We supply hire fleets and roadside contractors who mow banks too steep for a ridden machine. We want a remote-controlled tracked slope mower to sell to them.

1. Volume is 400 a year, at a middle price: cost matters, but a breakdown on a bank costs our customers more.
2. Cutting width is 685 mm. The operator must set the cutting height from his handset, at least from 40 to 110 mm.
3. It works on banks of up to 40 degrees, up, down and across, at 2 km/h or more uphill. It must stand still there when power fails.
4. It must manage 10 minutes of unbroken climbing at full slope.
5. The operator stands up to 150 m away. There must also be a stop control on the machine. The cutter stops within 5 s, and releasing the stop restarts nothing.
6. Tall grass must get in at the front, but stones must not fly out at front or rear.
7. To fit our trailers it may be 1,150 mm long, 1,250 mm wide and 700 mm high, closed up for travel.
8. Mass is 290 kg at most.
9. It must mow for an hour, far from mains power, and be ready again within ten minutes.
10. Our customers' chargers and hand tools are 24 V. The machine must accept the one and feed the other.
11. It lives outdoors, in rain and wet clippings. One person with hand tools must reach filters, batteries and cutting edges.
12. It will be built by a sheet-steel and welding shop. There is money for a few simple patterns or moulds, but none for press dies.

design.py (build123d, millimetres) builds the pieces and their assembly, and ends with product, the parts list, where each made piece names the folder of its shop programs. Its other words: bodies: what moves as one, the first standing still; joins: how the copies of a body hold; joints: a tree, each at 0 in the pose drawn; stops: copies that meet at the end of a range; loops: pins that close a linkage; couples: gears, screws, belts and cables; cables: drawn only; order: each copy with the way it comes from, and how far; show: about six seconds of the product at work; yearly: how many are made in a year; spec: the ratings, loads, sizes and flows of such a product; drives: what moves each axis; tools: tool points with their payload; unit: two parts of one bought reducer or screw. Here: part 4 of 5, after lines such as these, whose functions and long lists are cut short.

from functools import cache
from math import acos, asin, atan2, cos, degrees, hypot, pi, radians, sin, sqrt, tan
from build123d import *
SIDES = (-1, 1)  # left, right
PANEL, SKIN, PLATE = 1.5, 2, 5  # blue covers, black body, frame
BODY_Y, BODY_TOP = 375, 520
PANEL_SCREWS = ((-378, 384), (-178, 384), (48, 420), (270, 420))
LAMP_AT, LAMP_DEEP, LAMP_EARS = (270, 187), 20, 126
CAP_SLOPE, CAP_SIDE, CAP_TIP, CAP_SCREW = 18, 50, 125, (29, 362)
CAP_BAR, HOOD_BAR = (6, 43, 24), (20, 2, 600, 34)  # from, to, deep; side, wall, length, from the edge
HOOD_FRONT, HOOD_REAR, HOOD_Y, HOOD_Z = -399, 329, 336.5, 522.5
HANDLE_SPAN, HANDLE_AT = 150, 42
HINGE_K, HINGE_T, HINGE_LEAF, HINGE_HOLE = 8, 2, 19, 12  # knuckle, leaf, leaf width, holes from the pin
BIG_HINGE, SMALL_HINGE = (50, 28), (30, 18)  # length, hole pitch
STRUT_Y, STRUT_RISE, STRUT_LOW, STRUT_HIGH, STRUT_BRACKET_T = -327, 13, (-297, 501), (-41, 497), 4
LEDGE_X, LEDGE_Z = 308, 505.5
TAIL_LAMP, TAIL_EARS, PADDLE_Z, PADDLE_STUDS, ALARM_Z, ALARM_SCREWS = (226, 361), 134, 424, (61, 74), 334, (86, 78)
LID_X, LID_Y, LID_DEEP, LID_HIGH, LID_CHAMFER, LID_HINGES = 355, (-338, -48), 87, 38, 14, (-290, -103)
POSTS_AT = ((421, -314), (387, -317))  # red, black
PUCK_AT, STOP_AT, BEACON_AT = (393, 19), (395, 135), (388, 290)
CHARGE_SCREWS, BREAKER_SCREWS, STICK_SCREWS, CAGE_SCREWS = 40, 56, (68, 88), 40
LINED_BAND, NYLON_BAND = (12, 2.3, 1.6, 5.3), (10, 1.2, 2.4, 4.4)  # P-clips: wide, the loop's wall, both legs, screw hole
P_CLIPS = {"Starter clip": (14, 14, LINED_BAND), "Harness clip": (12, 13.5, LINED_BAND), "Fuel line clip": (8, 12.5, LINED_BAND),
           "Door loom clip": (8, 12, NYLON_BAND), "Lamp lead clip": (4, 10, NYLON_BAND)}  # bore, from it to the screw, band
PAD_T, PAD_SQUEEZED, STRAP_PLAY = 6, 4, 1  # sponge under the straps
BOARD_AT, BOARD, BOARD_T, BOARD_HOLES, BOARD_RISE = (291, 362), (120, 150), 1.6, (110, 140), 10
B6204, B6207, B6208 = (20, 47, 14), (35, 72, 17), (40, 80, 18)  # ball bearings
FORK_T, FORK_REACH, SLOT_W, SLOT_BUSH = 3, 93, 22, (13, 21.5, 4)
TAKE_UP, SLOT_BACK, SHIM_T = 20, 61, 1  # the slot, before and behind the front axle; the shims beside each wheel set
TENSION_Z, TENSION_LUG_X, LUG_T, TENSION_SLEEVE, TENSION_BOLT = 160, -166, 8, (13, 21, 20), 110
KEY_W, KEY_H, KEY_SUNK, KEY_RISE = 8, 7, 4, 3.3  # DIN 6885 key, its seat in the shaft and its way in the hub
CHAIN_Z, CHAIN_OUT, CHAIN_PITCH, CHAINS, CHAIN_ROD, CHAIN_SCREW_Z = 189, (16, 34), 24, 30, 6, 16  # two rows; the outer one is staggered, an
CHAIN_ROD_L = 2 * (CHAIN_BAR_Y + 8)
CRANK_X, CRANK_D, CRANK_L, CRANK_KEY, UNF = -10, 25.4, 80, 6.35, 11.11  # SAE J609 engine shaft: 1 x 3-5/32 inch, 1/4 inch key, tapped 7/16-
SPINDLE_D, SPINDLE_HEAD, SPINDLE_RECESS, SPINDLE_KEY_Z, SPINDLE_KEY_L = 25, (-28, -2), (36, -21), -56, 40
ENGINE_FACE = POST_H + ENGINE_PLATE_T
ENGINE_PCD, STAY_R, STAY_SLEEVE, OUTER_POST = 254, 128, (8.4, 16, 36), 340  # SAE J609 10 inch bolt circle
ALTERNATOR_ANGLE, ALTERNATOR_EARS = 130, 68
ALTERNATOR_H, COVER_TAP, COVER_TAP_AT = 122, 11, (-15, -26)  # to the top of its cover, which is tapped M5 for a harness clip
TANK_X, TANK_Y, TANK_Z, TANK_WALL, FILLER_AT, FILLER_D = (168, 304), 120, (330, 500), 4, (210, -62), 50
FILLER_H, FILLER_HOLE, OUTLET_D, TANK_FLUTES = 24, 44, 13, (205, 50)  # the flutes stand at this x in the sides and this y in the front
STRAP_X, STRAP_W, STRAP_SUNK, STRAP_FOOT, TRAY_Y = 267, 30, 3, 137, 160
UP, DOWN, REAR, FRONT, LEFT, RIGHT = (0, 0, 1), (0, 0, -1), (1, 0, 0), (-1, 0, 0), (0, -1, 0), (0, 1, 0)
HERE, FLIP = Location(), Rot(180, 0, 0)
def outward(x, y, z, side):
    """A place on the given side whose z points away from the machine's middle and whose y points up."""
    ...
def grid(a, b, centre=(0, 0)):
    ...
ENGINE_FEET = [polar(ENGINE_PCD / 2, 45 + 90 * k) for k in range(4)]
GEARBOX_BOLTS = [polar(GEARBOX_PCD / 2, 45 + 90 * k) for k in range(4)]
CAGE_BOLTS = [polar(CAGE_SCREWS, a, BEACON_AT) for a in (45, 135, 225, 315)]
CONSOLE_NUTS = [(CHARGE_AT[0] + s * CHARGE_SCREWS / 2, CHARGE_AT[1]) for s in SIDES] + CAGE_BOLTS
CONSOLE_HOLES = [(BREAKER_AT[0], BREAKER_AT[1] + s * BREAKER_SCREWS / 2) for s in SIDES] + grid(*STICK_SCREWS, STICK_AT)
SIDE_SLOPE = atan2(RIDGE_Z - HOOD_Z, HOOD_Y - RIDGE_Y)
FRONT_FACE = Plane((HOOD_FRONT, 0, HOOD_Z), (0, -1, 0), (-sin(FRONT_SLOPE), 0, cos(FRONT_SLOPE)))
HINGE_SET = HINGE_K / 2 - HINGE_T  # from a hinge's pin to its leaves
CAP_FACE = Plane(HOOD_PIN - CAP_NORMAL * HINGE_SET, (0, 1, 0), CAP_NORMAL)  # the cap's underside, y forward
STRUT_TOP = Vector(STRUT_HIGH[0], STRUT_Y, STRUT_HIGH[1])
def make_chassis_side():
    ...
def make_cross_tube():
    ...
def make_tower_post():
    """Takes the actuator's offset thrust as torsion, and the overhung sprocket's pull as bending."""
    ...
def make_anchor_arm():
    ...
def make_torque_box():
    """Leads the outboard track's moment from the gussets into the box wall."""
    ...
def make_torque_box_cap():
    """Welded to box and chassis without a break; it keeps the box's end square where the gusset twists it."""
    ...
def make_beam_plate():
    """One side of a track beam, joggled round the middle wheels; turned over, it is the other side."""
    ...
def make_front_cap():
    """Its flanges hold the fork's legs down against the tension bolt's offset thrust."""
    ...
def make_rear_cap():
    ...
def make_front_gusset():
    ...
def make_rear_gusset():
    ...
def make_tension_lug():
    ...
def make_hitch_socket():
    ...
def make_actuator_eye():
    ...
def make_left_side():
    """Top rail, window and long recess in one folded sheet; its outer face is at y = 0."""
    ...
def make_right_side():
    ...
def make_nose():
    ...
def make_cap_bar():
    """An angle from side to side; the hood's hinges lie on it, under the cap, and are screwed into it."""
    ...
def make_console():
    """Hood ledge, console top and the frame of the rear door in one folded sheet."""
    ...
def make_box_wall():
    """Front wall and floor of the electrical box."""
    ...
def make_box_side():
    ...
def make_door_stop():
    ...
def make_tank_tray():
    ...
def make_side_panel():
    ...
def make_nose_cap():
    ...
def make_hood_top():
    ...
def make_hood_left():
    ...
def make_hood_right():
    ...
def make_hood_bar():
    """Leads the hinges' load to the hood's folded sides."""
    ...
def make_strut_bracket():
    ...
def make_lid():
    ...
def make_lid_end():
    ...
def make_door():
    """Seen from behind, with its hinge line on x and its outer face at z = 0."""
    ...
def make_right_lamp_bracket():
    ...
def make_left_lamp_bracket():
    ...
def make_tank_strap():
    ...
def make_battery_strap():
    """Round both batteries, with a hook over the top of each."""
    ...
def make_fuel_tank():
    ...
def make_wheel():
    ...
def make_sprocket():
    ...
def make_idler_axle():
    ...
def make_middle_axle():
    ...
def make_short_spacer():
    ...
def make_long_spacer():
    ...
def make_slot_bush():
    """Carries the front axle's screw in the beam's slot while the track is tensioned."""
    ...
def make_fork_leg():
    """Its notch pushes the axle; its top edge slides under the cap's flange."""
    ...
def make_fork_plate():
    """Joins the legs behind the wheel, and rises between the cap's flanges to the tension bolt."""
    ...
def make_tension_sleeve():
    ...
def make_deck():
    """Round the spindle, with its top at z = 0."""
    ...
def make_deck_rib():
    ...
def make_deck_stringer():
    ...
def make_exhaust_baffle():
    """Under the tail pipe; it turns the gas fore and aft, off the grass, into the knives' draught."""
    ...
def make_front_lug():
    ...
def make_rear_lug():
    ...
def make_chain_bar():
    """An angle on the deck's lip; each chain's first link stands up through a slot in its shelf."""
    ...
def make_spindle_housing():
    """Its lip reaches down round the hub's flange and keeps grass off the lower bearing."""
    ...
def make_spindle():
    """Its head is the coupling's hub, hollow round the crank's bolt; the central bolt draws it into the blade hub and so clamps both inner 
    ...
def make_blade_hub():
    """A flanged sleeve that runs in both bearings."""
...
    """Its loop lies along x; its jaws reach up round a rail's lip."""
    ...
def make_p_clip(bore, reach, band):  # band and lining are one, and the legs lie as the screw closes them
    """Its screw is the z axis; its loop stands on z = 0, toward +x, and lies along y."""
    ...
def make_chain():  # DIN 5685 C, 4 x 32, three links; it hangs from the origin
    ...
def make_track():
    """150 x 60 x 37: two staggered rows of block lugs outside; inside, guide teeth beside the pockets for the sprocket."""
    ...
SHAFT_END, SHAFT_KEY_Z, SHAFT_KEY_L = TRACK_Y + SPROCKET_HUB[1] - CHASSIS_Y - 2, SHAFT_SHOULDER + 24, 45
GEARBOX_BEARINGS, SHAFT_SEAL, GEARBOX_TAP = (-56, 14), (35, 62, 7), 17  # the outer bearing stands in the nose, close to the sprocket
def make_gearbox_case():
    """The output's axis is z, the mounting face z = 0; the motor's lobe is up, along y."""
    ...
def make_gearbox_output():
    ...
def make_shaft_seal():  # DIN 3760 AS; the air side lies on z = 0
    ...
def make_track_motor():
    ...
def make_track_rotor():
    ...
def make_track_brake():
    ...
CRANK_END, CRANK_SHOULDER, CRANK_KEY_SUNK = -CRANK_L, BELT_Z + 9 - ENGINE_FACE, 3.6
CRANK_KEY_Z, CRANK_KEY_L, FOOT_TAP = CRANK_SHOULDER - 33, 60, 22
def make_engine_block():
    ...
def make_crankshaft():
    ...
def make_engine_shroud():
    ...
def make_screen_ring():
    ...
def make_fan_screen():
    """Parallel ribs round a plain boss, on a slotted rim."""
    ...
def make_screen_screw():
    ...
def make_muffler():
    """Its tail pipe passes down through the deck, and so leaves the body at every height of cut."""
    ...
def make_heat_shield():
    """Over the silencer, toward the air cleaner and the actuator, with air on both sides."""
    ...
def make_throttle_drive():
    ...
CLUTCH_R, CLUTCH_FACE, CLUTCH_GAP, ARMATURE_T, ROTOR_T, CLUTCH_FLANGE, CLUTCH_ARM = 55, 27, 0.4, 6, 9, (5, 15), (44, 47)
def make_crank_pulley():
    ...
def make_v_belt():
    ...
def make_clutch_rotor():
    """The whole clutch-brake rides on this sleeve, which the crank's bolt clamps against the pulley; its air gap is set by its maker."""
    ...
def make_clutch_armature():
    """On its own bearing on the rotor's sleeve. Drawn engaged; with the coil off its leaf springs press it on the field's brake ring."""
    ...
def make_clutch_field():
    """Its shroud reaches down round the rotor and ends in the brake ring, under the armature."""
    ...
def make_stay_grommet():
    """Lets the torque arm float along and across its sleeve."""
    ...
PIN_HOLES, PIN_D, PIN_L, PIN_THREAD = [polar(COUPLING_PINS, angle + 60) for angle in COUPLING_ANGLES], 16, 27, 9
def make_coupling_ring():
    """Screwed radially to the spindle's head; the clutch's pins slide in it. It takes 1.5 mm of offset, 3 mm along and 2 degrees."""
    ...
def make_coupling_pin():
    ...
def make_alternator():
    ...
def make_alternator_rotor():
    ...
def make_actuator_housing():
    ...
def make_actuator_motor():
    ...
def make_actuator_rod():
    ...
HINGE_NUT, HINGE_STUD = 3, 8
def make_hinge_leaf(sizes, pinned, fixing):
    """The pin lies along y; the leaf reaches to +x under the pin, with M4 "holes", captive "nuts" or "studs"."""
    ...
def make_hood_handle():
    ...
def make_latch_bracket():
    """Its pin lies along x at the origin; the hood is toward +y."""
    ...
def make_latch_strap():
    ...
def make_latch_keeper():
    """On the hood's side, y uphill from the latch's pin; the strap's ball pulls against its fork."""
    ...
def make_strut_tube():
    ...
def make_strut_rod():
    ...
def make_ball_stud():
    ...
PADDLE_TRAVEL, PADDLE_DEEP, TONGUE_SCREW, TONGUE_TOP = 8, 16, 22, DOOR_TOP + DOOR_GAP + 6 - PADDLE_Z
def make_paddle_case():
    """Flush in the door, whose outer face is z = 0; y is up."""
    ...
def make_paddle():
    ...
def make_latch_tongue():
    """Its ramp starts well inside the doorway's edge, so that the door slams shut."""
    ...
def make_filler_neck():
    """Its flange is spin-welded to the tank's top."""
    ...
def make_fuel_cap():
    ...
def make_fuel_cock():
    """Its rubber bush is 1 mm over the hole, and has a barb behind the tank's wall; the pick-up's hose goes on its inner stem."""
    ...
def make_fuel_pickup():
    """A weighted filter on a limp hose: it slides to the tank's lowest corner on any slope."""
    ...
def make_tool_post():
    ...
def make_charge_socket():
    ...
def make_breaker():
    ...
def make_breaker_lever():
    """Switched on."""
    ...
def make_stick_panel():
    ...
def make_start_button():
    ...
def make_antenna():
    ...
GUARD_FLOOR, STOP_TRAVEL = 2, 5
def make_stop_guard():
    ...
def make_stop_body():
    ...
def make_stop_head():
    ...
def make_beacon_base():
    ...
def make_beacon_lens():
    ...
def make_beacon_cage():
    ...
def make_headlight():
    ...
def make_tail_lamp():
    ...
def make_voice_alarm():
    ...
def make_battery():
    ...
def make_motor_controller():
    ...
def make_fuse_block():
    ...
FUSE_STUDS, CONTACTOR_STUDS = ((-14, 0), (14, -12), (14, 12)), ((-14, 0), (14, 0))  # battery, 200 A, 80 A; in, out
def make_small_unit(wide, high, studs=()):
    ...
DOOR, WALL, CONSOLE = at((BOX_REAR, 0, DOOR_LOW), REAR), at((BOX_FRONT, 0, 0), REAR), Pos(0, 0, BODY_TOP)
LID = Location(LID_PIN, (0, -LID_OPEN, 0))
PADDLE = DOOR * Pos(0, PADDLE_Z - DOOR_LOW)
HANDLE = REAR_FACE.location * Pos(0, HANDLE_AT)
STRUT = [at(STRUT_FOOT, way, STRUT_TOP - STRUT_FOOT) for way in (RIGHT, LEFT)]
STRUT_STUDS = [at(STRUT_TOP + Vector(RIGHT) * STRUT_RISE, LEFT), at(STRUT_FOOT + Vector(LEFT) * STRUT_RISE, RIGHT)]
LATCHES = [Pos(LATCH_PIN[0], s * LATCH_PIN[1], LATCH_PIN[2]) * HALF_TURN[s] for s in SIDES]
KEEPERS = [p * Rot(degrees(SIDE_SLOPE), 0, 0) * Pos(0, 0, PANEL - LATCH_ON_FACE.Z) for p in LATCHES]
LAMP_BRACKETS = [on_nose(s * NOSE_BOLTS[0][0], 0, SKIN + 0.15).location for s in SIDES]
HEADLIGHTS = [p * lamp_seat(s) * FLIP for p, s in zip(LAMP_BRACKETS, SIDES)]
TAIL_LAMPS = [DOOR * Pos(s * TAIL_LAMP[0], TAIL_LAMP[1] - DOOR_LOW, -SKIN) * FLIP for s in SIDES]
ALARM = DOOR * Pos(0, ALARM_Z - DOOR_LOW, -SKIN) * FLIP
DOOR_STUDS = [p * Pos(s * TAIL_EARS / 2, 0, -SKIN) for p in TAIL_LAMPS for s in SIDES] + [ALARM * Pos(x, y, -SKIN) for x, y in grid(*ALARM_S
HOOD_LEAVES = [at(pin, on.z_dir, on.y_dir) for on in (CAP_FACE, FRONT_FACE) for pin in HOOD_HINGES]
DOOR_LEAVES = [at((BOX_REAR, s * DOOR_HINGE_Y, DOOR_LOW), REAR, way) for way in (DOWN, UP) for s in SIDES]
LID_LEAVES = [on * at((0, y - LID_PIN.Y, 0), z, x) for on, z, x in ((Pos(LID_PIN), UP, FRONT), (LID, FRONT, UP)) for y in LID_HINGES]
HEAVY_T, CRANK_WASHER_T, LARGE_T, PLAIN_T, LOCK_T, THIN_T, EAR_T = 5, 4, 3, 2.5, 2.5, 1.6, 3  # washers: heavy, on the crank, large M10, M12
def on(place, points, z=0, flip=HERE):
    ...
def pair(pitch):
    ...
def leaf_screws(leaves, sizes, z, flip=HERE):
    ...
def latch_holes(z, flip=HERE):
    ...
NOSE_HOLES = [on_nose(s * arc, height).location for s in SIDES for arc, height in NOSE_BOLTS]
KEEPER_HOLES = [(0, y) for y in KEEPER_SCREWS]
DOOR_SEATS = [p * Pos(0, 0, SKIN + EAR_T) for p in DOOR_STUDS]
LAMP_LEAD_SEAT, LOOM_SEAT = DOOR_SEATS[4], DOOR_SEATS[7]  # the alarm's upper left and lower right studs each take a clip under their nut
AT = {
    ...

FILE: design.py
    "Stop guard": on(CONSOLE, [STOP_AT]),
    "Stop body": on(CONSOLE, [STOP_AT], GUARD_FLOOR),
    "Stop head": on(CONSOLE, [STOP_AT], GUARD_FLOOR),
    "Stop nut": on(CONSOLE, [STOP_AT], -SKIN, FLIP),
    "Beacon base": on(CONSOLE, [BEACON_AT]),
    "Beacon lens": on(CONSOLE, [BEACON_AT]),
    "Beacon cage": on(CONSOLE, [BEACON_AT]),
    "Panel nut": on(CONSOLE, [*POSTS_AT, PUCK_AT, BEACON_AT], -SKIN, FLIP),
    "Console screw": on(CONSOLE, CONSOLE_NUTS[:2], EAR_T) + on(CONSOLE, CAGE_BOLTS, 1.5) + on(CONSOLE, CONSOLE_HOLES),
    # Lamps
    "Left lamp bracket": LAMP_BRACKETS[:1],
    "Right lamp bracket": LAMP_BRACKETS[1:],
    "Lamp clinch nut": [p for lamp in HEADLIGHTS for p in on(lamp, pair(LAMP_EARS), -SKIN, FLIP)],
    "Headlight": HEADLIGHTS,
    "Lamp screw": [p for lamp in HEADLIGHTS for p in on(lamp, pair(LAMP_EARS), EAR_T)],
    "Nose screw": [p * FLIP for p in NOSE_HOLES],
    "Nose nut": [p * Pos(0, 0, 2 * SKIN + 0.15) for p in NOSE_HOLES],
    # Door
    "Door": [DOOR],
    "Door stud": DOOR_STUDS,
    "Tail lamp": TAIL_LAMPS,
    "Voice alarm": [ALARM],
    "Door nut": [p * Pos(0, 0, NYLON_BAND[2]) if p in (LAMP_LEAD_SEAT, LOOM_SEAT) else p for p in DOOR_SEATS] + on(PADDLE, grid(*PADDLE_STUDS), -SKIN, FLIP),
    "Paddle case": [PADDLE],
    "Paddle": [PADDLE],
    "Latch tongue": [PADDLE],
    "Tongue screw": on(PADDLE, [(0, TONGUE_SCREW)], -PADDLE_DEEP - 2.1, FLIP),
    "Door pin leaf": DOOR_LEAVES[:2],
    "Door eye leaf": DOOR_LEAVES[2:],
    "Door hinge screw": leaf_screws(DOOR_LEAVES, BIG_HINGE, SKIN - HINGE_SET),
    # Covers
    "Side panel": [Pos(0, s * (BODY_Y + PANEL / 2)) for s in SIDES],
    "Panel screw": [outward(x, BODY_Y + PANEL, z, s) for s in SIDES for x, z in PANEL_SCREWS],
    "Nose cap": [CAP_FACE.location],
    "Cap screw": on(CAP_FACE.location, [(s * CAP_SCREW[1], CAP_SCREW[0]) for s in SIDES], PANEL),
    "Cap spacer": on(CAP_FACE.location, [(s * CAP_SCREW[1], CAP_SCREW[0]) for s in SIDES], -HINGE_T),
    "Hood top": [HERE],
    "Hood bar": [FRONT_FACE.location * Location((0, HOOD_BAR[3], -HOOD_BAR[0] / 2), (0, 0, 90))],
    "Hood left": [HERE],
    "Hood right": [HERE],
    "Strut bracket": [Pos(STRUT_TOP + Vector(RIGHT) * STRUT_RISE)],
    "Hood pin leaf": HOOD_LEAVES[:2],
    "Hood eye leaf": HOOD_LEAVES[2:],
    "Hood hinge screw": leaf_screws(HOOD_LEAVES, BIG_HINGE, PANEL - HINGE_SET),
    "Hood hinge nut": leaf_screws(HOOD_LEAVES[2:], BIG_HINGE, -HINGE_K / 2, FLIP),
    "Hood handle": [HANDLE * Pos(0, 0, PANEL)],
    "Handle screw": on(HANDLE, pair(HANDLE_SPAN), 0, FLIP),
    "Hood seal": [Pos(HOOD_REAR - 3, 0, LEDGE_Z)],
    "Strut tube": STRUT[:1],
    "Strut rod": STRUT[1:],
    "Ball stud": STRUT_STUDS,
    "Stud bolt": [STRUT_STUDS[0] * FLIP * Pos(0, 0, STRUT_BRACKET_T)],
    "Latch bracket": LATCHES,
    "Latch strap": [p * Rot(degrees(SIDE_SLOPE), 0, 0) for p in LATCHES],
    "Latch screw": latch_holes(BODY_TOP + 1.5),
    "Latch keeper": KEEPERS,
    "Keeper screw": [p for keeper in KEEPERS for p in on(keeper, KEEPER_HOLES, 2)],
    "Keeper nut": [p for keeper in KEEPERS for p in on(keeper, KEEPER_HOLES, -PANEL, FLIP)],
    "Lid": [LID],
    "Lid end": [LID * Pos(0, s * (LID_Y[1] - LID_Y[0] - PANEL) / 2) for s in SIDES],
    "Lid pin leaf": LID_LEAVES[:2],
    "Lid eye leaf": LID_LEAVES[2:],
    "Lid hinge nut": leaf_screws(LID_LEAVES[:2], SMALL_HINGE, -HINGE_K / 2 - SKIN, FLIP) + leaf_screws(LID_LEAVES[2:], SMALL_HINGE, -HINGE_K / 2 - PANEL, FLIP),
}

if __name__ == "__main__":
    assembly = Compound(children=[
        *[place * make_chassis_side() for place in AT["Chassis side"]],  # Chassis side
        *[place * make_cross_tube() for place in AT["Cross tube"]],  # Cross tube
        *[place * make_beam_plate() for place in AT["Beam plate"]],  # Beam plate
        *[place * make_front_cap() for place in AT["Front cap"]],  # Front cap
        *[place * make_rear_cap() for place in AT["Rear cap"]],  # Rear cap
        *[place * make_front_gusset() for place in AT["Front gusset"]],  # Front gusset
        *[place * make_rear_gusset() for place in AT["Rear gusset"]],  # Rear gusset
        *[place * make_tension_lug() for place in AT["Tension lug"]],  # Tension lug
        *[place * make_hitch_socket() for place in AT["Hitch socket"]],  # Hitch socket
        *[place * make_tower_post() for place in AT["Tower post"]],  # Tower post
        *[place * make_anchor_arm() for place in AT["Anchor arm"]],  # Anchor arm
        *[place * make_actuator_eye() for place in AT["Actuator eye"]],  # Actuator eye
        *[place * make_torque_box() for place in AT["Torque box"]],  # Torque box
        *[place * make_torque_box_cap() for place in AT["Torque box cap"]],  # Torque box cap
        *[place * make_left_side() for place in AT["Left side"]],  # Left side
        *[place * make_right_side() for place in AT["Right side"]],  # Right side
        *[place * make_nose() for place in AT["Nose"]],  # Nose
        *[place * make_cap_bar() for place in AT["Cap bar"]],  # Cap bar
        *[place * make_console() for place in AT["Console"]],  # Console
        *[place * make_box_wall() for place in AT["Box wall"]],  # Box wall
        *[place * make_box_side() for place in AT["Box side"]],  # Box side
        *[place * make_door_stop() for place in AT["Door stop"]],  # Door stop
        *[place * make_tank_tray() for place in AT["Tank tray"]],  # Tank tray
        *[place * make_clinch_nut(5) for place in AT["Panel clinch nut"]],  # Panel clinch nut
        *[place * make_clinch_nut(4) for place in AT["Rail clinch nut"]],  # Rail clinch nut
        *[place * make_clinch_stud(6, 8) for place in AT["Strut stud"]],  # Strut stud
        *[place * make_clinch_nut(4) for place in AT["Console clinch nut"]],  # Console clinch nut
        *[place * make_clinch_nut(4) for place in AT["Wall clinch nut"]],  # Wall clinch nut
        *[place * make_clinch_nut(6) for place in AT["Strap clinch nut"]],  # Strap clinch nut
        *[place * make_clinch_nut(5) for place in AT["Tray clinch nut"]],  # Tray clinch nut
        *[place * make_ring(3, 4.2, BOARD_RISE) for place in AT["Board standoff"]],  # Board standoff
        *[place * make_gearbox_case() for place in AT["Gearbox case"]],  # Gearbox case
        *[place * make_gearbox_output() for place in AT["Gearbox output"]],  # Gearbox output
        *[place * make_inner_ring(B6207) for place in AT["Gearbox inner ring"]],  # Gearbox inner ring
        *[place * make_outer_ring(B6207) for place in AT["Gearbox outer ring"]],  # Gearbox outer ring
        *[place * make_shaft_seal() for place in AT["Shaft seal"]],  # Shaft seal
        *[place * make_track_motor() for place in AT["Track motor"]],  # Track motor
        *[place * make_track_rotor() for place in AT["Track rotor"]],  # Track rotor
        *[place * make_track_brake() for place in AT["Track brake"]],  # Track brake
        *[place * make_flange_bolt(10, 20) for place in AT["Gearbox bolt"]],  # Gearbox bolt
        *[place * make_key(KEY_W, KEY_H, SHAFT_KEY_L) for place in AT["Sprocket key"]],  # Sprocket key
        *[place * make_sprocket() for place in AT["Sprocket"]],  # Sprocket
        *[place * make_ring(10.5, 36, HEAVY_T) for place in AT["Sprocket washer"]],  # Sprocket washer
        *[place * make_ring(10.7, 16.6, LOCK_T) for place in AT["Sprocket lock washer"]],  # Sprocket lock washer
        *[place * make_cap_screw(10, 25) for place in AT["Sprocket screw"]],  # Sprocket screw
        *[place * make_wheel() for place in AT["Wheel"]],  # Wheel
        *[place * make_inner_ring(B6204, False) for place in AT["Wheel inner ring"]],  # Wheel inner ring
        *[place * make_outer_ring(B6204, False) for place in AT["Wheel outer ring"]],  # Wheel outer ring
        *[place * make_long_spacer() for place in AT["Long spacer"]],  # Long spacer
        *[place * make_short_spacer() for place in AT["Short spacer"]],  # Short spacer
        *[place * make_idler_axle() for place in AT["Idler axle"]],  # Idler axle
        *[place * make_middle_axle() for place in AT["Middle axle"]],  # Middle axle
        *[place * make_ring(21, 37, FORK_T) for place in AT["Packing washer"]],  # Packing washer
        *[place * make_slotted_shim() for place in AT["Axle shim"]],  # Axle shim
        *[place * make_slot_bush() for place in AT["Slot bush"]],  # Slot bush
        *[place * make_ring(13, 35, HEAVY_T) for place in AT["Axle washer"]],  # Axle washer
        *[place * make_cap_screw(12, 30) for place in AT["Axle screw"]],  # Axle screw
        *[place * make_fork_leg() for place in AT["Fork leg"]],  # Fork leg
        *[place * make_fork_plate() for place in AT["Fork plate"]],  # Fork plate
        *[place * make_tension_sleeve() for place in AT["Tension sleeve"]],  # Tension sleeve
        *[place * make_hex_bolt(12, TENSION_BOLT) for place in AT["Tension bolt"]],  # Tension bolt
        *[place * make_nut(12, False) for place in AT["Tension nut"]],  # Tension nut
        *[place * make_track() for place in AT["Track"]],  # Track
        *[place * make_lift_tube() for place in AT["Lift tube"]],  # Lift tube
        *[place * make_lift_axle() for place in AT["Lift axle"]],  # Lift axle
        *[place * make_flanged_bush(LIFT_BUSH) for place in AT["Lift bush"]],  # Lift bush
        *[place * make_ring(20.1, 28, SHIM_T) for place in AT["Lift shim"]],  # Lift shim
        *[place * make_ring(11, 34, LARGE_T) for place in AT["Lift washer"]],  # Lift washer
        *[place * make_button_screw(10, 20) for place in AT["Lift screw"]],  # Lift screw

        *[place * make_front_lever() for place in AT["Front lever"]],  # Front lever
        *[place * make_rear_lever() for place in AT["Rear lever"]],  # Rear lever
        *[place * make_flanged_bush(LINK_BUSH) for place in AT["Arm bush"]],  # Arm bush
        *[place * make_ring(*LINK_SLEEVE) for place in AT["Arm sleeve"]],  # Arm sleeve
        *[place * make_flange_bolt(8, 30) for place in AT["Arm pin"]],  # Arm pin
        *[place * make_metal_lock_nut(8) for place in AT["Arm nut"]],  # Arm nut
        *[place * make_tie_rod() for place in AT["Tie rod"]],  # Tie rod
        *[place * make_flanged_bush(LINK_BUSH) for place in AT["Tie bush"]],  # Tie bush
        *[place * make_ring(*LINK_SLEEVE) for place in AT["Tie sleeve"]],  # Tie sleeve
        *[place * make_flange_bolt(8, 30) for place in AT["Tie pin"]],  # Tie pin
        *[place * make_metal_lock_nut(8) for place in AT["Tie nut"]],  # Tie nut
        *[place * make_actuator_housing() for place in AT["Actuator housing"]],  # Actuator housing
        *[place * make_actuator_motor() for place in AT["Actuator motor"]],  # Actuator motor
        *[place * make_actuator_rod() for place in AT["Actuator rod"]],  # Actuator rod
        *[place * make_shoulder_screw(30) for place in AT["Actuator pin"]],  # Actuator pin
        *[place * make_nut(8) for place in AT["Actuator nut"]],  # Actuator nut
        *[place * make_deck() for place in AT["Deck"]],  # Deck
        *[place * make_deck_rib() for place in AT["Deck rib"]],  # Deck rib
        *[place * make_deck_stringer() for place in AT["Deck stringer"]],  # Deck stringer
        *[place * make_exhaust_baffle() for place in AT["Exhaust baffle"]],  # Exhaust baffle
        *[place * make_hex_bolt(6, 16) for place in AT["Baffle screw"]],  # Baffle screw
        *[place * make_metal_lock_nut(6) for place in AT["Baffle nut"]],  # Baffle nut
        *[place * make_front_lug() for place in AT["Front lug"]],  # Front lug
        *[place * make_rear_lug() for place in AT["Rear lug"]],  # Rear lug
        *[place * make_chain_bar() for place in AT["Chain bar"]],  # Chain bar
        *[place * make_threaded_rod(CHAIN_ROD, CHAIN_ROD_L) for place in AT["Chain rod"]],  # Chain rod
        *[place * make_nut(6) for place in AT["Chain rod nut"]],  # Chain rod nut
        *[place * make_chain() for place in AT["Chain"]],  # Chain
        *[place * make_button_screw(6, 16) for place in AT["Chain bar screw"]],  # Chain bar screw
        *[place * make_nut(6) for place in AT["Chain bar nut"]],  # Chain bar nut
        *[place * make_spindle_housing() for place in AT["Spindle housing"]],  # Spindle housing
        *[place * make_flange_bolt(10, 20) for place in AT["Housing bolt"]],  # Housing bolt
        *[place * make_inner_ring(B6208) for place in AT["Spindle inner ring"]],  # Spindle inner ring
        *[place * make_outer_ring(B6208) for place in AT["Spindle outer ring"]],  # Spindle outer ring
        *[place * make_spindle() for place in AT["Spindle"]],  # Spindle
        *[place * make_spindle_spacer() for place in AT["Spindle spacer"]],  # Spindle spacer
        *[place * make_key(KEY_W, KEY_H, SPINDLE_KEY_L) for place in AT["Spindle key"]],  # Spindle key
        *[place * make_coupling_ring() for place in AT["Coupling ring"]],  # Coupling ring
        *[place * make_cap_screw(10, 30) for place in AT["Coupling screw"]],  # Coupling screw
        *[place * make_blade_hub() for place in AT["Blade hub"]],  # Blade hub
        *[place * make_knife_carrier() for place in AT["Knife carrier"]],  # Knife carrier
        *[place * make_hex_bolt(10, 20) for place in AT["Carrier bolt"]],  # Carrier bolt
        *[place * make_hex_bolt(12, 25) for place in AT["Spindle bolt"]],  # Spindle bolt
        *[place * make_knife() for place in AT["Knife"]],  # Knife
        *[place * make_knife_bolt() for place in AT["Knife bolt"]],  # Knife bolt
        *[place * make_ring(13, 24, PLAIN_T) for place in AT["Knife washer"]],  # Knife washer
        *[place * make_nut(12) for place in AT["Knife nut"]],  # Knife nut
        *[place * make_engine_plate() for place in AT["Engine plate"]],  # Engine plate
        *[place * make_engine_post() for place in AT["Engine post"]],  # Engine post
        *[place * make_threaded_rod(10, POST_STUD[0]) for place in AT["Post stud"]],  # Post stud
        *[place * make_nut(10) for place in AT["Post nut"]],  # Post nut
        *[place * make_flange_bolt(10, 20) for place in AT["Lower post bolt"]],  # Lower post bolt
        *[place * make_engine_block() for place in AT["Engine block"]],  # Engine block
        *[place * make_crankshaft() for place in AT["Crankshaft"]],  # Crankshaft
        *[place * make_engine_shroud() for place in AT["Engine shroud"]],  # Engine shroud
        *[place * make_screen_ring() for place in AT["Screen ring"]],  # Screen ring
        *[place * make_fan_screen() for place in AT["Fan screen"]],  # Fan screen
        *[place * make_screen_screw() for place in AT["Screen screw"]],  # Screen screw
        *[place * make_muffler() for place in AT["Muffler"]],  # Muffler
        *[place * make_heat_shield() for place in AT["Heat shield"]],  # Heat shield
        *[place * make_throttle_drive() for place in AT["Throttle drive"]],  # Throttle drive
        *[place * make_key(CRANK_KEY, CRANK_KEY, CRANK_KEY_L) for place in AT["Crank key"]],  # Crank key
        *[place * make_crank_pulley() for place in AT["Crank pulley"]],  # Crank pulley
        *[place * make_clutch_field() for place in AT["Clutch field"]],  # Clutch field
        *[place * make_clutch_rotor() for place in AT["Clutch rotor"]],  # Clutch rotor
        *[place * make_clutch_armature() for place in AT["Clutch armature"]],  # Clutch armature
        *[place * make_stay_grommet() for place in AT["Stay grommet"]],  # Stay grommet
        *[place * make_coupling_pin() for place in AT["Coupling pin"]],  # Coupling pin
        *[place * make_ring(11.5, 31, CRANK_WASHER_T) for place in AT["Crank washer"]],  # Crank washer
        *[place * make_hex_bolt(UNF, 25.4) for place in AT["Crank bolt"]],  # Crank bolt
        *[place * make_ring(*STAY_SLEEVE) for place in AT["Stay sleeve"]],  # Stay sleeve
        *[place * make_hex_bolt(8, 55) for place in AT["Stay bolt"]],  # Stay bolt
        *[place * make_nut(8) for place in AT["Stay nut"]],  # Stay nut
        *[place * make_alternator() for place in AT["Alternator"]],  # Alternator
        *[place * make_alternator_rotor() for place in AT["Alternator rotor"]],  # Alternator rotor
        *[place * make_ring(8.4, 16, THIN_T) for place in AT["Alternator washer"]],  # Alternator washer
        *[place * make_hex_bolt(8, 20) for place in AT["Alternator bolt"]],  # Alternator bolt
        *[place * make_v_belt() for place in AT["V-belt"]],  # V-belt
        *[place * make_fuel_tank() for place in AT["Fuel tank"]],  # Fuel tank
        *[place * make_filler_neck() for place in AT["Filler neck"]],  # Filler neck
        *[place * make_fuel_cap() for place in AT["Fuel cap"]],  # Fuel cap
        *[place * make_fuel_cock() for place in AT["Fuel cock"]],  # Fuel cock
        *[place * make_fuel_pickup() for place in AT["Fuel pickup"]],  # Fuel pickup
        *[place * make_tank_strap() for place in AT["Tank strap"]],  # Tank strap
        *[place * make_battery() for place in AT["Battery"]],  # Battery
        *[place * make_battery_strap() for place in AT["Battery strap"]],  # Battery strap
        *[place * make_sponge(STRAP_W, 200, PAD_T) for place in AT["Strap pad"]],  # Strap pad
        *[place * make_sponge(STRAP_W, 18, PAD_SQUEEZED) for place in AT["Battery pad"]],  # Battery pad
        *[place * make_button_screw(6, 10) for place in AT["Strap screw"]],  # Strap screw
        *[place * make_motor_controller() for place in AT["Motor controller"]],  # Motor controller
        *[place * make_small_unit(44, 22, FUSE_STUDS) for place in AT["Fuse holder"]],  # Fuse holder
        *[place * make_small_unit(44, 48, CONTACTOR_STUDS) for place in AT["Contactor"]],  # Contactor
        *[place * make_small_unit(44, 24) for place in AT["Converter"]],  # Converter
        *[place * make_small_unit(30, 15) for place in AT["Receiver"]],  # Receiver
        *[place * make_button_screw(4, 8) for place in AT["Unit screw"]],  # Unit screw
        *[place * make_fuse_block() for place in AT["Fuse block"]],  # Fuse block
        *[place * make_button_screw(4, 8) for place in AT["Fuse block screw"]],  # Fuse block screw
        *[place * make_control_board() for place in AT["Control board"]],  # Control board
        *[place * make_button_screw(3, 6) for place in AT["Board screw"]],  # Board screw
        *[place * make_cable_gland() for place in AT["Cable gland"]],  # Cable gland
        *[place * make_panel_nut(40, 46, 7) for place in AT["Gland nut"]],  # Gland nut
        *[place * make_cable_clip() for place in AT["Cable clip"]],  # Cable clip
        *[place * make_p_clip(*P_CLIPS["Starter clip"]) for place in AT["Starter clip"]],  # Starter clip
        *[place * make_p_clip(*P_CLIPS["Harness clip"]) for place in AT["Harness clip"]],  # Harness clip
        *[place * make_p_clip(*P_CLIPS["Fuel line clip"]) for place in AT["Fuel line clip"]],  # Fuel line clip
        *[place * make_button_screw(5, 10) for place in AT["Clip screw"]],  # Clip screw
        *[place * make_p_clip(*P_CLIPS["Door loom clip"]) for place in AT["Door loom clip"]],  # Door loom clip
        *[place * make_button_screw(4, 8) for place in AT["Floor clip screw"]],  # Floor clip screw
        *[place * make_p_clip(*P_CLIPS["Lamp lead clip"]) for place in AT["Lamp lead clip"]],  # Lamp lead clip
        *[place * make_tool_post() for place in AT["Red post"]],  # Red post
        *[place * make_tool_post() for place in AT["Black post"]],  # Black post
        *[place * make_charge_socket() for place in AT["Charge socket"]],  # Charge socket
        *[place * make_breaker() for place in AT["Breaker"]],  # Breaker
        *[place * make_breaker_lever() for place in AT["Breaker lever"]],  # Breaker lever
        *[place * make_stick_panel() for place in AT["Stick panel"]],  # Stick panel
        *[place * make_start_button() for place in AT["Start button"]],  # Start button
        *[place * make_antenna() for place in AT["Antenna"]],  # Antenna
        *[place * make_stop_guard() for place in AT["Stop guard"]],  # Stop guard
        *[place * make_stop_body() for place in AT["Stop body"]],  # Stop body
        *[place * make_stop_head() for place in AT["Stop head"]],  # Stop head
        *[place * make_panel_nut(22, 27, 6) for place in AT["Stop nut"]],  # Stop nut
        *[place * make_beacon_base() for place in AT["Beacon base"]],  # Beacon base
        *[place * make_beacon_lens() for place in AT["Beacon lens"]],  # Beacon lens
        *[place * make_beacon_cage() for place in AT["Beacon cage"]],  # Beacon cage
        *[place * make_panel_nut(12, 17, 4) for place in AT["Panel nut"]],  # Panel nut
        *[place * make_button_screw(4, 8) for place in AT["Console screw"]],  # Console screw
        *[place * make_left_lamp_bracket() for place in AT["Left lamp bracket"]],  # Left lamp bracket
        *[place * make_right_lamp_bracket() for place in AT["Right lamp bracket"]],  # Right lamp bracket
        *[place * make_clinch_nut(4) for place in AT["Lamp clinch nut"]],  # Lamp clinch nut
        *[place * make_headlight() for place in AT["Headlight"]],  # Headlight
        *[place * make_button_screw(4, 8) for place in AT["Lamp screw"]],  # Lamp screw
        *[place * make_button_screw(6, 12) for place in AT["Nose screw"]],  # Nose screw
        *[place * make_nut(6) for place in AT["Nose nut"]],  # Nose nut
        *[place * make_door() for place in AT["Door"]],  # Door
        *[place * make_clinch_stud(4, 15) for place in AT["Door stud"]],  # Door stud
        *[place * make_tail_lamp() for place in AT["Tail lamp"]],  # Tail lamp
        *[place * make_voice_alarm() for place in AT["Voice alarm"]],  # Voice alarm
        *[place * make_nut(4) for place in AT["Door nut"]],  # Door nut
        *[place * make_paddle_case() for place in AT["Paddle case"]],  # Paddle case
        *[place * make_paddle() for place in AT["Paddle"]],  # Paddle
        *[place * make_latch_tongue() for place in AT["Latch tongue"]],  # Latch tongue
        *[place * make_button_screw(4, 8) for place in AT["Tongue screw"]],  # Tongue screw
        *[place * make_hinge_leaf(BIG_HINGE, True, "nuts") for place in AT["Door pin leaf"]],  # Door pin leaf
        *[place * make_hinge_leaf(BIG_HINGE, False, "nuts") for place in AT["Door eye leaf"]],  # Door eye leaf
        *[place * make_button_screw(4, 8) for place in AT["Door hinge screw"]],  # Door hinge screw
        *[place * make_side_panel() for place in AT["Side panel"]],  # Side panel
        *[place * make_button_screw(5, 8) for place in AT["Panel screw"]],  # Panel screw
        *[place * make_nose_cap() for place in AT["Nose cap"]],  # Nose cap
        *[place * make_button_screw(5, 10) for place in AT["Cap screw"]],  # Cap screw
        *[place * make_ring(5.3, 10, HINGE_T) for place in AT["Cap spacer"]],  # Cap spacer
        *[place * make_hood_top() for place in AT["Hood top"]],  # Hood top
        *[place * make_hood_bar() for place in AT["Hood bar"]],  # Hood bar
        *[place * make_hood_left() for place in AT["Hood left"]],  # Hood left
        *[place * make_hood_right() for place in AT["Hood right"]],  # Hood right
        *[place * make_strut_bracket() for place in AT["Strut bracket"]],  # Strut bracket
        *[place * make_hinge_leaf(BIG_HINGE, True, "holes") for place in AT["Hood pin leaf"]],  # Hood pin leaf
        *[place * make_hinge_leaf(BIG_HINGE, False, "holes") for place in AT["Hood eye leaf"]],  # Hood eye leaf
        *[place * make_button_screw(4, 10) for place in AT["Hood hinge screw"]],  # Hood hinge screw
        *[place * make_nut(4) for place in AT["Hood hinge nut"]],  # Hood hinge nut
        *[place * make_hood_handle() for place in AT["Hood handle"]],  # Hood handle
        *[place * make_button_screw(5, 10) for place in AT["Handle screw"]],  # Handle screw
        *[place * make_sponge(10, 2 * HOOD_Y, 8) for place in AT["Hood seal"]],  # Hood seal
        *[place * make_strut_tube() for place in AT["Strut tube"]],  # Strut tube
        *[place * make_strut_rod() for place in AT["Strut rod"]],  # Strut rod
        *[place * make_ball_stud() for place in AT["Ball stud"]],  # Ball stud
        *[place * make_hex_bolt(6, 10) for place in AT["Stud bolt"]],  # Stud bolt
        *[place * make_latch_bracket() for place in AT["Latch bracket"]],  # Latch bracket
        *[place * make_latch_strap() for place in AT["Latch strap"]],  # Latch strap
        *[place * make_button_screw(4, 8) for place in AT["Latch screw"]],  # Latch screw
        *[place * make_latch_keeper() for place in AT["Latch keeper"]],  # Latch keeper
        *[place * make_button_screw(4, 10) for place in AT["Keeper screw"]],  # Keeper screw
        *[place * make_nut(4) for place in AT["Keeper nut"]],  # Keeper nut
        *[place * make_lid() for place in AT["Lid"]],  # Lid
        *[place * make_lid_end() for place in AT["Lid end"]],  # Lid end
        *[place * make_hinge_leaf(SMALL_HINGE, True, "studs") for place in AT["Lid pin leaf"]],  # Lid pin leaf
        *[place * make_hinge_leaf(SMALL_HINGE, False, "studs") for place in AT["Lid eye leaf"]],  # Lid eye leaf
        *[place * make_nut(4) for place in AT["Lid hinge nut"]],  # Lid hinge nut
    ])


def copies(*names):
    return [f"{name}-{k + 1}" for name in names for k in range(len(AT[name]))]


def share(k, parts, *names):
    """Of each of these pieces, the k-th of so many equal shares of its copies."""
    return [copy for name in names for copy in copies(name)[k * len(AT[name]) // parts:(k + 1) * len(AT[name]) // parts]]


def made(material, finish, *names):
    return {name: {"folder": name.lower().replace(" ", "_"), "material": material, "finish": finish} for name in names}


def standard(what, *names, **more):
    return {name: {"bought": what, **more} for name in names}


def unit(what, *parts):
    """A bought unit; each part is (name, material, finish, grams, threads ...)."""
    return {name: {"bought": what, "material": material, "finish": finish, "grams": grams, **({"threads": threads} if threads else {})} for name, material, finish, grams, *threads in parts}


def alike(what, names, *part):
    """One bought part that serves in several places."""
    return unit(what, *[(name, *part) for name in names])


def female(d, z0, z1, places=((0, 0),), pitch=None, male=False):
    return [{"male": male, "d": d, "pitch": pitch or PITCH[d], "from": [x, y, z0], "to": [x, y, z1]} for x, y in places]


def male(d, z0, z1, places=((0, 0),), pitch=None):
    return female(d, z0, z1, places, pitch, True)


BLACK, BLUE, ZINC, STEEL, PLASTIC = "black paint", "#1fb0e8 paint", "zinc steel", "mild steel S235", "black plastic"

PIECES = {
    **made(STEEL, BLACK, "Cross tube", "Tower post", "Anchor arm", "Actuator eye", "Torque box", "Torque box cap", "Beam plate", "Front cap", "Rear cap", "Front gusset", "Rear gusset", "Tension lug", "Hitch socket", "Cap bar",
           "Fork leg", "Fork plate", "Tension sleeve", "Deck", "Deck rib", "Deck stringer", "Lift tube"),
    **made(STEEL, BLUE, "Hood bar", "Strut bracket"),
    **made("steel DC01", BLACK, "Left side", "Right side", "Nose", "Console", "Box wall", "Box side", "Door stop", "Tank tray", "Door", "Left lamp bracket", "Right lamp bracket", "Tank strap", "Battery strap"),
    **made("steel DC01", BLUE, "Side panel", "Nose cap", "Hood top", "Hood left", "Hood right", "Lid", "Lid end"),
    **made("ductile iron", BLACK, "Wheel", "Sprocket", "Spindle housing"),
    **made("hardened shaft steel", "steel", "Idler axle", "Middle axle", "Lift axle"),
    **made(STEEL, ZINC, "Short spacer", "Long spacer", "Slot bush", "Engine plate", "Engine post", "Chain bar", "Spindle spacer"),
    **made("steel C45", "blackened steel", "Spindle", "Blade hub"),
    **made("alloy steel 42CrMo4", "blackened steel", "Knife bolt"),
    **made("stainless steel 304", "stainless steel", "Exhaust baffle"),
    **made("structural steel S355", BLACK, "Chassis side", "Front lever", "Rear lever", "Front lug", "Rear lug"),
    **made("structural steel S355", ZINC, "Tie rod", "Knife carrier"),
    **made("wear steel 450 HB", "steel", "Knife"),
    **made("HDPE", PLASTIC, "Fuel tank"),
    **made("FR4", "green plastic", "Control board"),
    # Every screw but the wheel axles' that has no lock nut or lock washer is set in medium threadlocker; hexagon bolts and studs are class 8.8. Joints that carry engine, cutter or gearmotors clamp bare or plated metal
    **standard("CLINCH M4", "Rail clinch nut", "Console clinch nut", "Wall clinch nut", "Lamp clinch nut"),
    **standard("CLINCH M5", "Panel clinch nut", "Tray clinch nut"),
    **standard("CLINCH M6", "Strap clinch nut"),
    **standard("STUD M4x15", "Door stud", finish=BLACK),
    **standard("STUD M6x8", "Strut stud", finish=BLACK),
    **standard("STANDOFF M3x10", "Board standoff"),
    **standard("ISO7380 M3x6", "Board screw"),
    **standard("ISO7380 M4x8", "Door hinge screw", finish="blackened steel"),
    **standard("ISO7380 M4x8", "Unit screw", "Fuse block screw", "Floor clip screw", "Console screw", "Lamp screw", "Tongue screw", "Latch screw", finish=ZINC),
    **standard("ISO7380 M4x10", "Keeper screw", "Hood hinge screw", finish=ZINC),
    **standard("ISO7380 M5x8", "Panel screw", finish=ZINC),
    **standard("ISO7380 M5x10", "Handle screw", "Cap screw", "Clip screw", finish=ZINC),
    **standard("ISO7380 M6x10", "Strap screw", finish=ZINC),
    **standard("ISO7380 M6x16", "Chain bar screw", finish=ZINC),
    **standard(f"ROD M6x{CHAIN_ROD_L}", "Chain rod", finish=ZINC),
    **standard("ISO7380 M6x12", "Nose screw", finish="blackened steel"),
    **standard("ISO7380 M10x20", "Lift screw", finish="blackened steel"),
    **standard("ISO4762 M10x25", "Sprocket screw", finish=ZINC),
    **standard("ISO4762 M10x30", "Coupling screw"),
    **standard("ISO4762 M12x30", "Axle screw", finish=ZINC),
    **standard("ISO4017 M6x10", "Stud bolt"),
    **standard("ISO4017 M6x16", "Baffle screw"),
    **standard("ISO4017 M8x20", "Alternator bolt"),
    **standard("ISO4017 M8x55", "Stay bolt"),
    **unit("steel spacer 8.4 x 16 x 36", ("Stay sleeve", "steel", ZINC, 41)),
    **standard(f"ROD M10x{POST_STUD[0]}", "Post stud", finish=ZINC),
    **standard("ISO4017 M10x20", "Carrier bolt"),
    **alike("hex flange bolt M10 x 20, class 8.8, zinc plated, DIN 6921", ("Gearbox bolt", "Housing bolt", "Lower post bolt"), "steel", ZINC, 28, *male(10, -3, -20)),
    **alike("hex flange bolt M8 x 30, class 8.8, zinc plated, DIN 6921", ("Arm pin", "Tie pin"), "steel", ZINC, 20, *male(8, -8, -30)),
    **unit("hexagon bolt 7/16-20 UNF x 1 inch, grade 5", ("Crank bolt", "steel", ZINC, 29, *male(UNF, 0, -25.4))),
    **standard("ISO4017 M12x25", "Spindle bolt"),
    **standard(f"ISO4017 M12x{TENSION_BOLT}", "Tension bolt", finish="blackened steel"),
    **alike("all-metal lock nut DIN 980 V M8", ("Arm nut", "Tie nut"), "steel", ZINC, 5, *female(8, 0, 8)),
    **unit("all-metal lock nut DIN 980 V M6", ("Baffle nut", "steel", ZINC, 2.5, *female(6, 0, 6))),
    **standard("ISO4032 M12", "Tension nut", finish="blackened steel"),
    **standard("ISO10511 M4", "Door nut", "Keeper nut", "Hood hinge nut", "Lid hinge nut"),
    **standard("ISO7040 M6", "Nose nut", "Chain bar nut", "Chain rod nut"),
    **standard("ISO7040 M8", "Actuator nut", "Stay nut"),
    **standard("ISO7040 M10", "Post nut"),
    **standard("ISO7040 M12", "Knife nut"),
    **standard("ISO7089 M8", "Alternator washer"),
    **standard("ISO7089 M12", "Knife washer"),
    **standard("ISO7089 M20", "Packing washer", finish="blackened steel"),
    **unit("sealed ball bearing 6204-2RS, 20 x 47 x 14", ("Wheel inner ring", "steel", "steel", 38), ("Wheel outer ring", "steel", "steel", 68)),
    **unit("rotary shaft seal 35 x 62 x 7, type AS, nbr", ("Shaft seal", "rubber", "black rubber", 28)),
    **unit("sealed ball bearing 6208-2RS, 40 x 80 x 18", ("Spindle inner ring", "steel", "steel", 135), ("Spindle outer ring", "steel", "steel", 235)),
    **unit("heavy washer DIN 6340 M12, hardened", ("Axle washer", "steel", ZINC, 32)),
    **unit("slotted shim 35 x 35 x 1, slot 13; 0.5 or 1.5 to suit the beam", ("Axle shim", "stainless steel", "stainless steel", 6)),
    **unit("shim ring DIN 988 20 x 28 x 1; 0.5 or 2 to suit the chassis", ("Lift shim", "steel", "blackened steel", 2)),
    **unit("crankshaft washer 11.5 x 31 x 4, hardened", ("Crank washer", "steel", ZINC, 20)),
    **unit("shaft end washer 10.5 x 36 x 5, hardened", ("Sprocket washer", "steel", ZINC, 36)),
    **unit("wedge lock washer pair M10, 10.7 x 16.6 x 2.5", ("Sprocket lock washer", "steel", ZINC, 2)),
    **unit("steel spacer 5.3 x 10 x 2", ("Cap spacer", "steel", ZINC, 1)),
    **unit("large washer DIN 440 R M10, 11 x 34 x 3, black", ("Lift washer", "steel", "blackened steel", 19)),
    **unit("socket shoulder screw, M8 with a shoulder 10 x 30", ("Actuator pin", "steel", "blackened steel", 32, *male(8, -30, -43))),
    **alike("hardened and ground inner ring IR 8 x 12 x 10.5", ("Arm sleeve", "Tie sleeve"), "steel", "steel", 5),
    **unit("flanged plain bush 20 x 23 x 16.5, polymer", ("Lift bush", "acetal (POM)", "grey plastic", 3)),
    **alike("flanged plain bush 12 x 14 x 9, polymer", ("Arm bush", "Tie bush"), "acetal (POM)", "grey plastic", 1),
    **unit("round-ended key 8 x 7 x 45, DIN 6885", ("Sprocket key", "steel C45", "steel", 19)),
    **unit("round-ended key 8 x 7 x 40, DIN 6885", ("Spindle key", "steel C45", "steel", 17)),
    **unit("parallel key 1/4 x 1/4 inch, 60 long", ("Crank key", "steel C45", "steel", 18)),
    **unit("link chain DIN5685-C 4 x 32, 3 links, zinc-plated", ("Chain", "mild steel", ZINC, 25)),
    **unit("rubber track 150 x 60 x 37 with steel cords and bars", ("Track", "rubber", "#2b2c30 rubber", 13200)),
    **unit("brushless motor 24 V 800 W 3000 rpm with Hall sensors, spring brake with hand release and 45:1 parallel-shaft gearbox",
           ("Gearbox case", "aluminium", BLACK, 2450, *female(10, 0, -GEARBOX_TAP, GEARBOX_BOLTS)), ("Gearbox output", "steel", "steel", 2400, *female(10, SHAFT_END, SHAFT_END - 26)),
           ("Gearbox inner ring", "steel", "steel", 105), ("Gearbox outer ring", "steel", "steel", 185),
           ("Track motor", "aluminium", BLACK, 3700), ("Track rotor", "steel", "steel", 1500), ("Track brake", "steel", ZINC, 1000)),
    **unit("electric linear actuator 24 V, 3000 N, 7 mm/s, stroke 100, self-locking screw, with end switches and potentiometer",
           ("Actuator housing", "aluminium", "aluminium", 820), ("Actuator motor", "steel", ZINC, 525), ("Actuator rod", "stainless steel", "chrome", 475)),
    **unit("vertical-shaft petrol engine 547 cc, 11.5 kW, shaft 25.4 x 80, bolt circle 254, with 24 V starter, fuel pump, shielded silencer with spark arrester, and 12 V throttle servo",
           ("Engine block", "aluminium", "aluminium", 19000, *female(10, 0, FOOT_TAP, ENGINE_FEET)), ("Crankshaft", "steel", "steel", 11000, *female(UNF, CRANK_END, CRANK_END + 28)),
           ("Engine shroud", "PP", PLASTIC, 1800), ("Screen ring", "PP", "red plastic", 100), ("Fan screen", "PP", PLASTIC, 150), ("Screen screw", "steel", ZINC, 1.5),
           ("Muffler", "steel", "dark grey paint", 2200), ("Heat shield", "steel", ZINC, 290), ("Throttle drive", "PA6", PLASTIC, 80)),
    **unit("one-piece electromagnetic blade clutch-brake 24 V 50 W, clutch 80 N m, spring brake 8 N m, bore 25.4, with output flange",
           ("Clutch field", "steel", ZINC, 1100), ("Clutch rotor", "steel", "steel", 750), ("Clutch armature", "steel", "steel", 1050, *female(10, *CLUTCH_FLANGE, PIN_HOLES)), ("Stay grommet", "rubber NBR", "black rubber", 5)),
    **unit("flexible coupling element, rubber ring 120 x 60 x 28 with aluminium inserts, 100 N m", ("Coupling ring", "rubber NR", "black rubber", 330)),
    **unit("plug-in pin 16 x 27, M10, for a flexible coupling", ("Coupling pin", "steel", "blackened steel", 45, *male(10, 0, -PIN_THREAD))),
    **unit("V-pulley A 125, bore 25.4 with keyway", ("Crank pulley", "cast iron", "blackened steel", 1100)),
    **unit("alternator 28 V 55 A with self-exciting one-wire regulator and V-pulley A 75", ("Alternator", "aluminium", "aluminium", 2900, *female(8, ENGINE_FACE, ENGINE_FACE + 14, [(0, s * ALTERNATOR_EARS) for s in SIDES]),
                                                                     *female(5, ENGINE_FACE + ALTERNATOR_H, ENGINE_FACE + ALTERNATOR_H - COVER_TAP, [COVER_TAP_AT])),
           ("Alternator rotor", "steel", ZINC, 2000)),
    **unit("link V-belt A, 13 x 8, pitch length 830", ("V-belt", "rubber", "black rubber", 110)),  # opens at any link, so it is changed with the engine in place; drawn smooth
    **unit("spin-weld filler neck 50 x 3 for a 44 mm hole", ("Filler neck", "HDPE", PLASTIC, 22, *male(FILLER_D, 4, FILLER_H, pitch=3))),
    **unit("vented fuel cap with roll-over valve, for a 50 x 3 neck", ("Fuel cap", "acetal (POM)", PLASTIC, 40, *female(FILLER_D, -18, 0, pitch=3))),
    **unit("fuel cock with push-in NBR bush for a 13 mm hole", ("Fuel cock", "rubber NBR", PLASTIC, 15)),
    **unit("weighted fuel pick-up with felt filter, 18 x 30", ("Fuel pickup", "brass", "brass", 35)),
    **unit("lead-acid battery 12 V 20 Ah, AGM", ("Battery", "ABS", "dark grey plastic", 5900)),
    **unit("dual brushless motor controller 24 V, 2 x 40 A, 2 x 90 A peak, with fan and brake outputs", ("Motor controller", "aluminium", "aluminium", 900)),
    **unit("two-way bolt-down fuse holder with fuses 200 A and 80 A", ("Fuse holder", "PA6", PLASTIC, 110)),
    **unit("blade fuse block with plus and minus studs, fuses 15, 30 and 30 A", ("Fuse block", "PA6", PLASTIC, 90)),
    **unit("DC contactor 24 V 200 A", ("Contactor", "PA6", PLASTIC, 350)),
    **unit("DC converter 24 V to 12 V 10 A", ("Converter", "aluminium", "aluminium", 140)),
    **unit("radio receiver 2.4 GHz, 5 V, serial output", ("Receiver", "ABS", PLASTIC, 20)),
    **unit("split cable gland M40 x 1.5 with slit inserts", ("Cable gland", "PA6", PLASTIC, 45, *male(40, 0, -11, pitch=1.5))),
    **unit("gland nut M40 x 1.5", ("Gland nut", "PA6", PLASTIC, 6, *female(40, 0, 7, pitch=1.5))),
    **unit("edge clip with cable tie, for 1 to 3 mm sheet", ("Cable clip", "PA6", PLASTIC, 2)),
    **unit("rubber-lined steel P-clip 14 x 12, for M5", ("Starter clip", "steel", ZINC, 7.8)),
    **unit("rubber-lined steel P-clip 12 x 12, for M5", ("Harness clip", "steel", ZINC, 7.2)),
    **unit("rubber-lined steel P-clip 8 x 12, for M5", ("Fuel line clip", "steel", ZINC, 5.8)),
    **unit("nylon P-clip 8 x 10, for M4", ("Door loom clip", "PA6", PLASTIC, 0.75)),
    **unit("nylon P-clip 4 x 10, for M4", ("Lamp lead clip", "PA6", PLASTIC, 0.55)),
    **unit("binding post 60 A, red", ("Red post", "brass", "#c0283c plastic", 35, *male(12, 0, -12, pitch=1))),
    **unit("binding post 60 A, black", ("Black post", "brass", PLASTIC, 35, *male(12, 0, -12, pitch=1))),
    **unit("charging socket 28 V 10 A with cap", ("Charge socket", "PA6", PLASTIC, 25)),
    **unit("two-pole DC circuit breaker 63 A with panel clip", ("Breaker", "PA6", "white plastic", 260, *female(4, -SKIN, -SKIN - 5, [(0, s * BREAKER_SCREWS / 2) for s in SIDES])), ("Breaker lever", "PA6", "#1d6fd0 plastic", 5)),
    **unit("joystick panel 5 V with start button 24 V 2 A", ("Stick panel", "PA6", PLASTIC, 190, *female(4, -SKIN, -SKIN - 5, grid(*STICK_SCREWS))), ("Start button", "stainless steel", "chrome", 8)),
    **unit("puck antenna 2.4 GHz with coaxial lead", ("Antenna", "ABS", PLASTIC, 45, *male(12, 0, -14, pitch=1))),
    **unit("guard for a 22 mm emergency stop", ("Stop guard", "PA6", "#f2dc1c plastic", 35)),
    **unit("one-piece emergency stop button 22 mm, 40 mm head, twist release, 2 NC", ("Stop body", "PA6", PLASTIC, 35, *male(22, 0, -15, pitch=1.5)), ("Stop head", "PA6", "#e02838 plastic", 14)),
    **unit("panel nut M22 x 1.5", ("Stop nut", "PA6", "grey plastic", 4, *female(22, 0, 6, pitch=1.5))),
    **unit("panel nut M12 x 1", ("Panel nut", "brass", "brass", 4, *female(12, 0, 4, pitch=1))),
    **unit("signal beacon 24 V 3 W, LED", ("Beacon base", "ABS", "light grey plastic", 60, *male(12, 0, -14, pitch=1), *male(50, 22, 28, pitch=1.5)), ("Beacon lens", "PC", "#a8ecd0 plastic", 30, *female(50, 22, 28, pitch=1.5))),
    **unit("wire guard for a 55 mm beacon", ("Beacon cage", "steel", BLACK, 105)),
    **unit("headlight 24 V 10 W, LED", ("Headlight", "aluminium", "white plastic", 150)),
    **unit("tail lamp 24 V 2 W, LED", ("Tail lamp", "PC", "red plastic", 70)),
    **unit("voice alarm 24 V 5 W", ("Voice alarm", "ABS", PLASTIC, 160)),

    **unit("flush paddle latch with return spring", ("Paddle case", "zinc", "chrome", 120, *male(4, 0, -9, grid(*PADDLE_STUDS))), ("Paddle", "zinc", "chrome", 60, *female(4, -PADDLE_DEEP - 0.1, -8, [(0, TONGUE_SCREW)]))),
    **unit("offset tongue for a paddle latch", ("Latch tongue", "zinc", ZINC, 17)),
    **unit("butt hinge 50 x 38", *[(name, "steel", ZINC, 20) for name in ("Hood pin leaf", "Hood eye leaf")]),
    **unit("torque hinge 50 x 38, 1.5 N m, with captive M4 nuts", *[(name, "steel", ZINC, 22, *female(4, -HINGE_SET, -HINGE_K / 2 - HINGE_NUT, [(HINGE_HOLE, s * BIG_HINGE[1] / 2) for s in SIDES])) for name in ("Door pin leaf", "Door eye leaf")]),
    **unit("torque hinge 30 x 38, 0.5 N m, with M4 studs",
           *[(name, "stainless steel", "stainless steel", 14, *male(4, -HINGE_K / 2, -HINGE_K / 2 - HINGE_STUD, [(HINGE_HOLE, s * SMALL_HINGE[1] / 2) for s in SIDES])) for name in ("Lid pin leaf", "Lid eye leaf")]),
    **unit("bow handle 150, tapped M5", ("Hood handle", "steel", "chrome", 130, *female(5, 0, 12, pair(HANDLE_SPAN)))),
    **unit("self-adhesive EPDM sponge strip 10 x 8", ("Hood seal", "foam", "black rubber", 8)),
    **unit("self-adhesive EPDM sponge strip 30 x 6, 200 long", ("Strap pad", "foam", "black rubber", 5)),
    **unit("self-adhesive EPDM sponge strip 30 x 6, 18 long", ("Battery pad", "foam", "black rubber", 0.5)),
    **unit("gas spring 6/15, stroke 100, length 355, 150 N, ball sockets with tapped studs", ("Strut tube", "steel", BLACK, 95), ("Strut rod", "steel", "chrome", 45), ("Ball stud", "steel", ZINC, 8, *female(6, 0, 7))),
    **unit("rubber T-handle draw latch 120", ("Latch bracket", "stainless steel", "stainless steel", 28), ("Latch strap", "rubber EPDM", "black rubber", 45)),
    **unit("keeper for a T-handle draw latch", ("Latch keeper", "stainless steel", "stainless steel", 16)),
}

HANDS, ENDS = ("left", "right"), ("front", "rear")
WHEEL_NAMES = [f"{hand} {end} idler" for hand in HANDS for end in ENDS] + [f"{hand} {twin} wheel" for hand in HANDS for twin in ("inner", "outer")]
GEARMOTOR = ("Gearbox case", "Gearbox output", "Gearbox inner ring", "Gearbox outer ring", "Track motor", "Track rotor", "Track brake")
ENGINE_UNIT = ("Engine block", "Crankshaft", "Engine shroud", "Screen ring", "Fan screen", "Screen screw", "Muffler", "Heat shield", "Throttle drive")
ACTUATOR = ("Actuator housing", "Actuator motor", "Actuator rod")

BODIES = {
    "frame": ["Chassis side-1"],
    **{f"{hand} sprocket": share(k, 2, "Gearbox output", "Gearbox inner ring", "Sprocket key", "Sprocket", "Sprocket washer", "Sprocket lock washer", "Sprocket screw") for k, hand in enumerate(HANDS)},
    **{f"{hand} rotor": share(k, 2, "Track rotor") for k, hand in enumerate(HANDS)},
    **{name: share(k, 8, "Wheel", "Wheel outer ring") for k, name in enumerate(WHEEL_NAMES)},
    **{f"{end} levers": share(k, 2, "Lift tube", "Lift bush", "Arm bush", "Tie bush") + copies(f"{end.title()} lever") for k, end in enumerate(ENDS)},
    **{f"{hand} tie": share(k, 2, "Tie rod") + copies("Tie sleeve", "Tie pin", "Tie nut")[k::2] for k, hand in enumerate(HANDS)},
    **{f"{hand} actuator": share(k, 2, "Actuator housing", "Actuator motor") for k, hand in enumerate(HANDS)},
    **{f"{hand} rod": share(k, 2, "Actuator rod") + share(k, 4, "Actuator pin", "Actuator nut") for k, hand in enumerate(HANDS)},
    "deck": copies("Deck", "Deck rib", "Deck stringer", "Exhaust baffle", "Baffle screw", "Baffle nut", "Front lug", "Rear lug", "Arm sleeve", "Arm pin", "Arm nut", "Chain bar", "Chain rod", "Chain rod nut", "Chain",
                   "Chain bar screw", "Chain bar nut", "Spindle housing", "Housing bolt", "Spindle outer ring", "Engine plate", "Engine post", "Post stud", "Post nut", "Lower post bolt", "Engine block", "Engine shroud",
                   "Screen ring", "Fan screen", "Screen screw", "Muffler", "Heat shield", "Throttle drive", "Clutch field", "Stay grommet", "Stay sleeve", "Stay bolt", "Stay nut", "Alternator",
                   "Alternator washer", "Alternator bolt", "V-belt") + ["Harness clip-2", "Clip screw-3"],
    # With the clutch off the crank turns, and the brake stops armature and cutter (0.09 kg m2) in 3.2 s; here it is engaged and they are one
    "blade": copies("Crankshaft", "Crank key", "Crank pulley", "Clutch rotor", "Clutch armature", "Crank washer", "Crank bolt", "Coupling pin", "Coupling ring", "Coupling screw", "Spindle", "Spindle inner ring",
                    "Spindle spacer", "Spindle key", "Blade hub", "Knife carrier", "Carrier bolt", "Spindle bolt", "Knife bolt", "Knife washer", "Knife nut"),
    **{f"{end} knife": share(k, 2, "Knife") for k, end in enumerate(ENDS)},
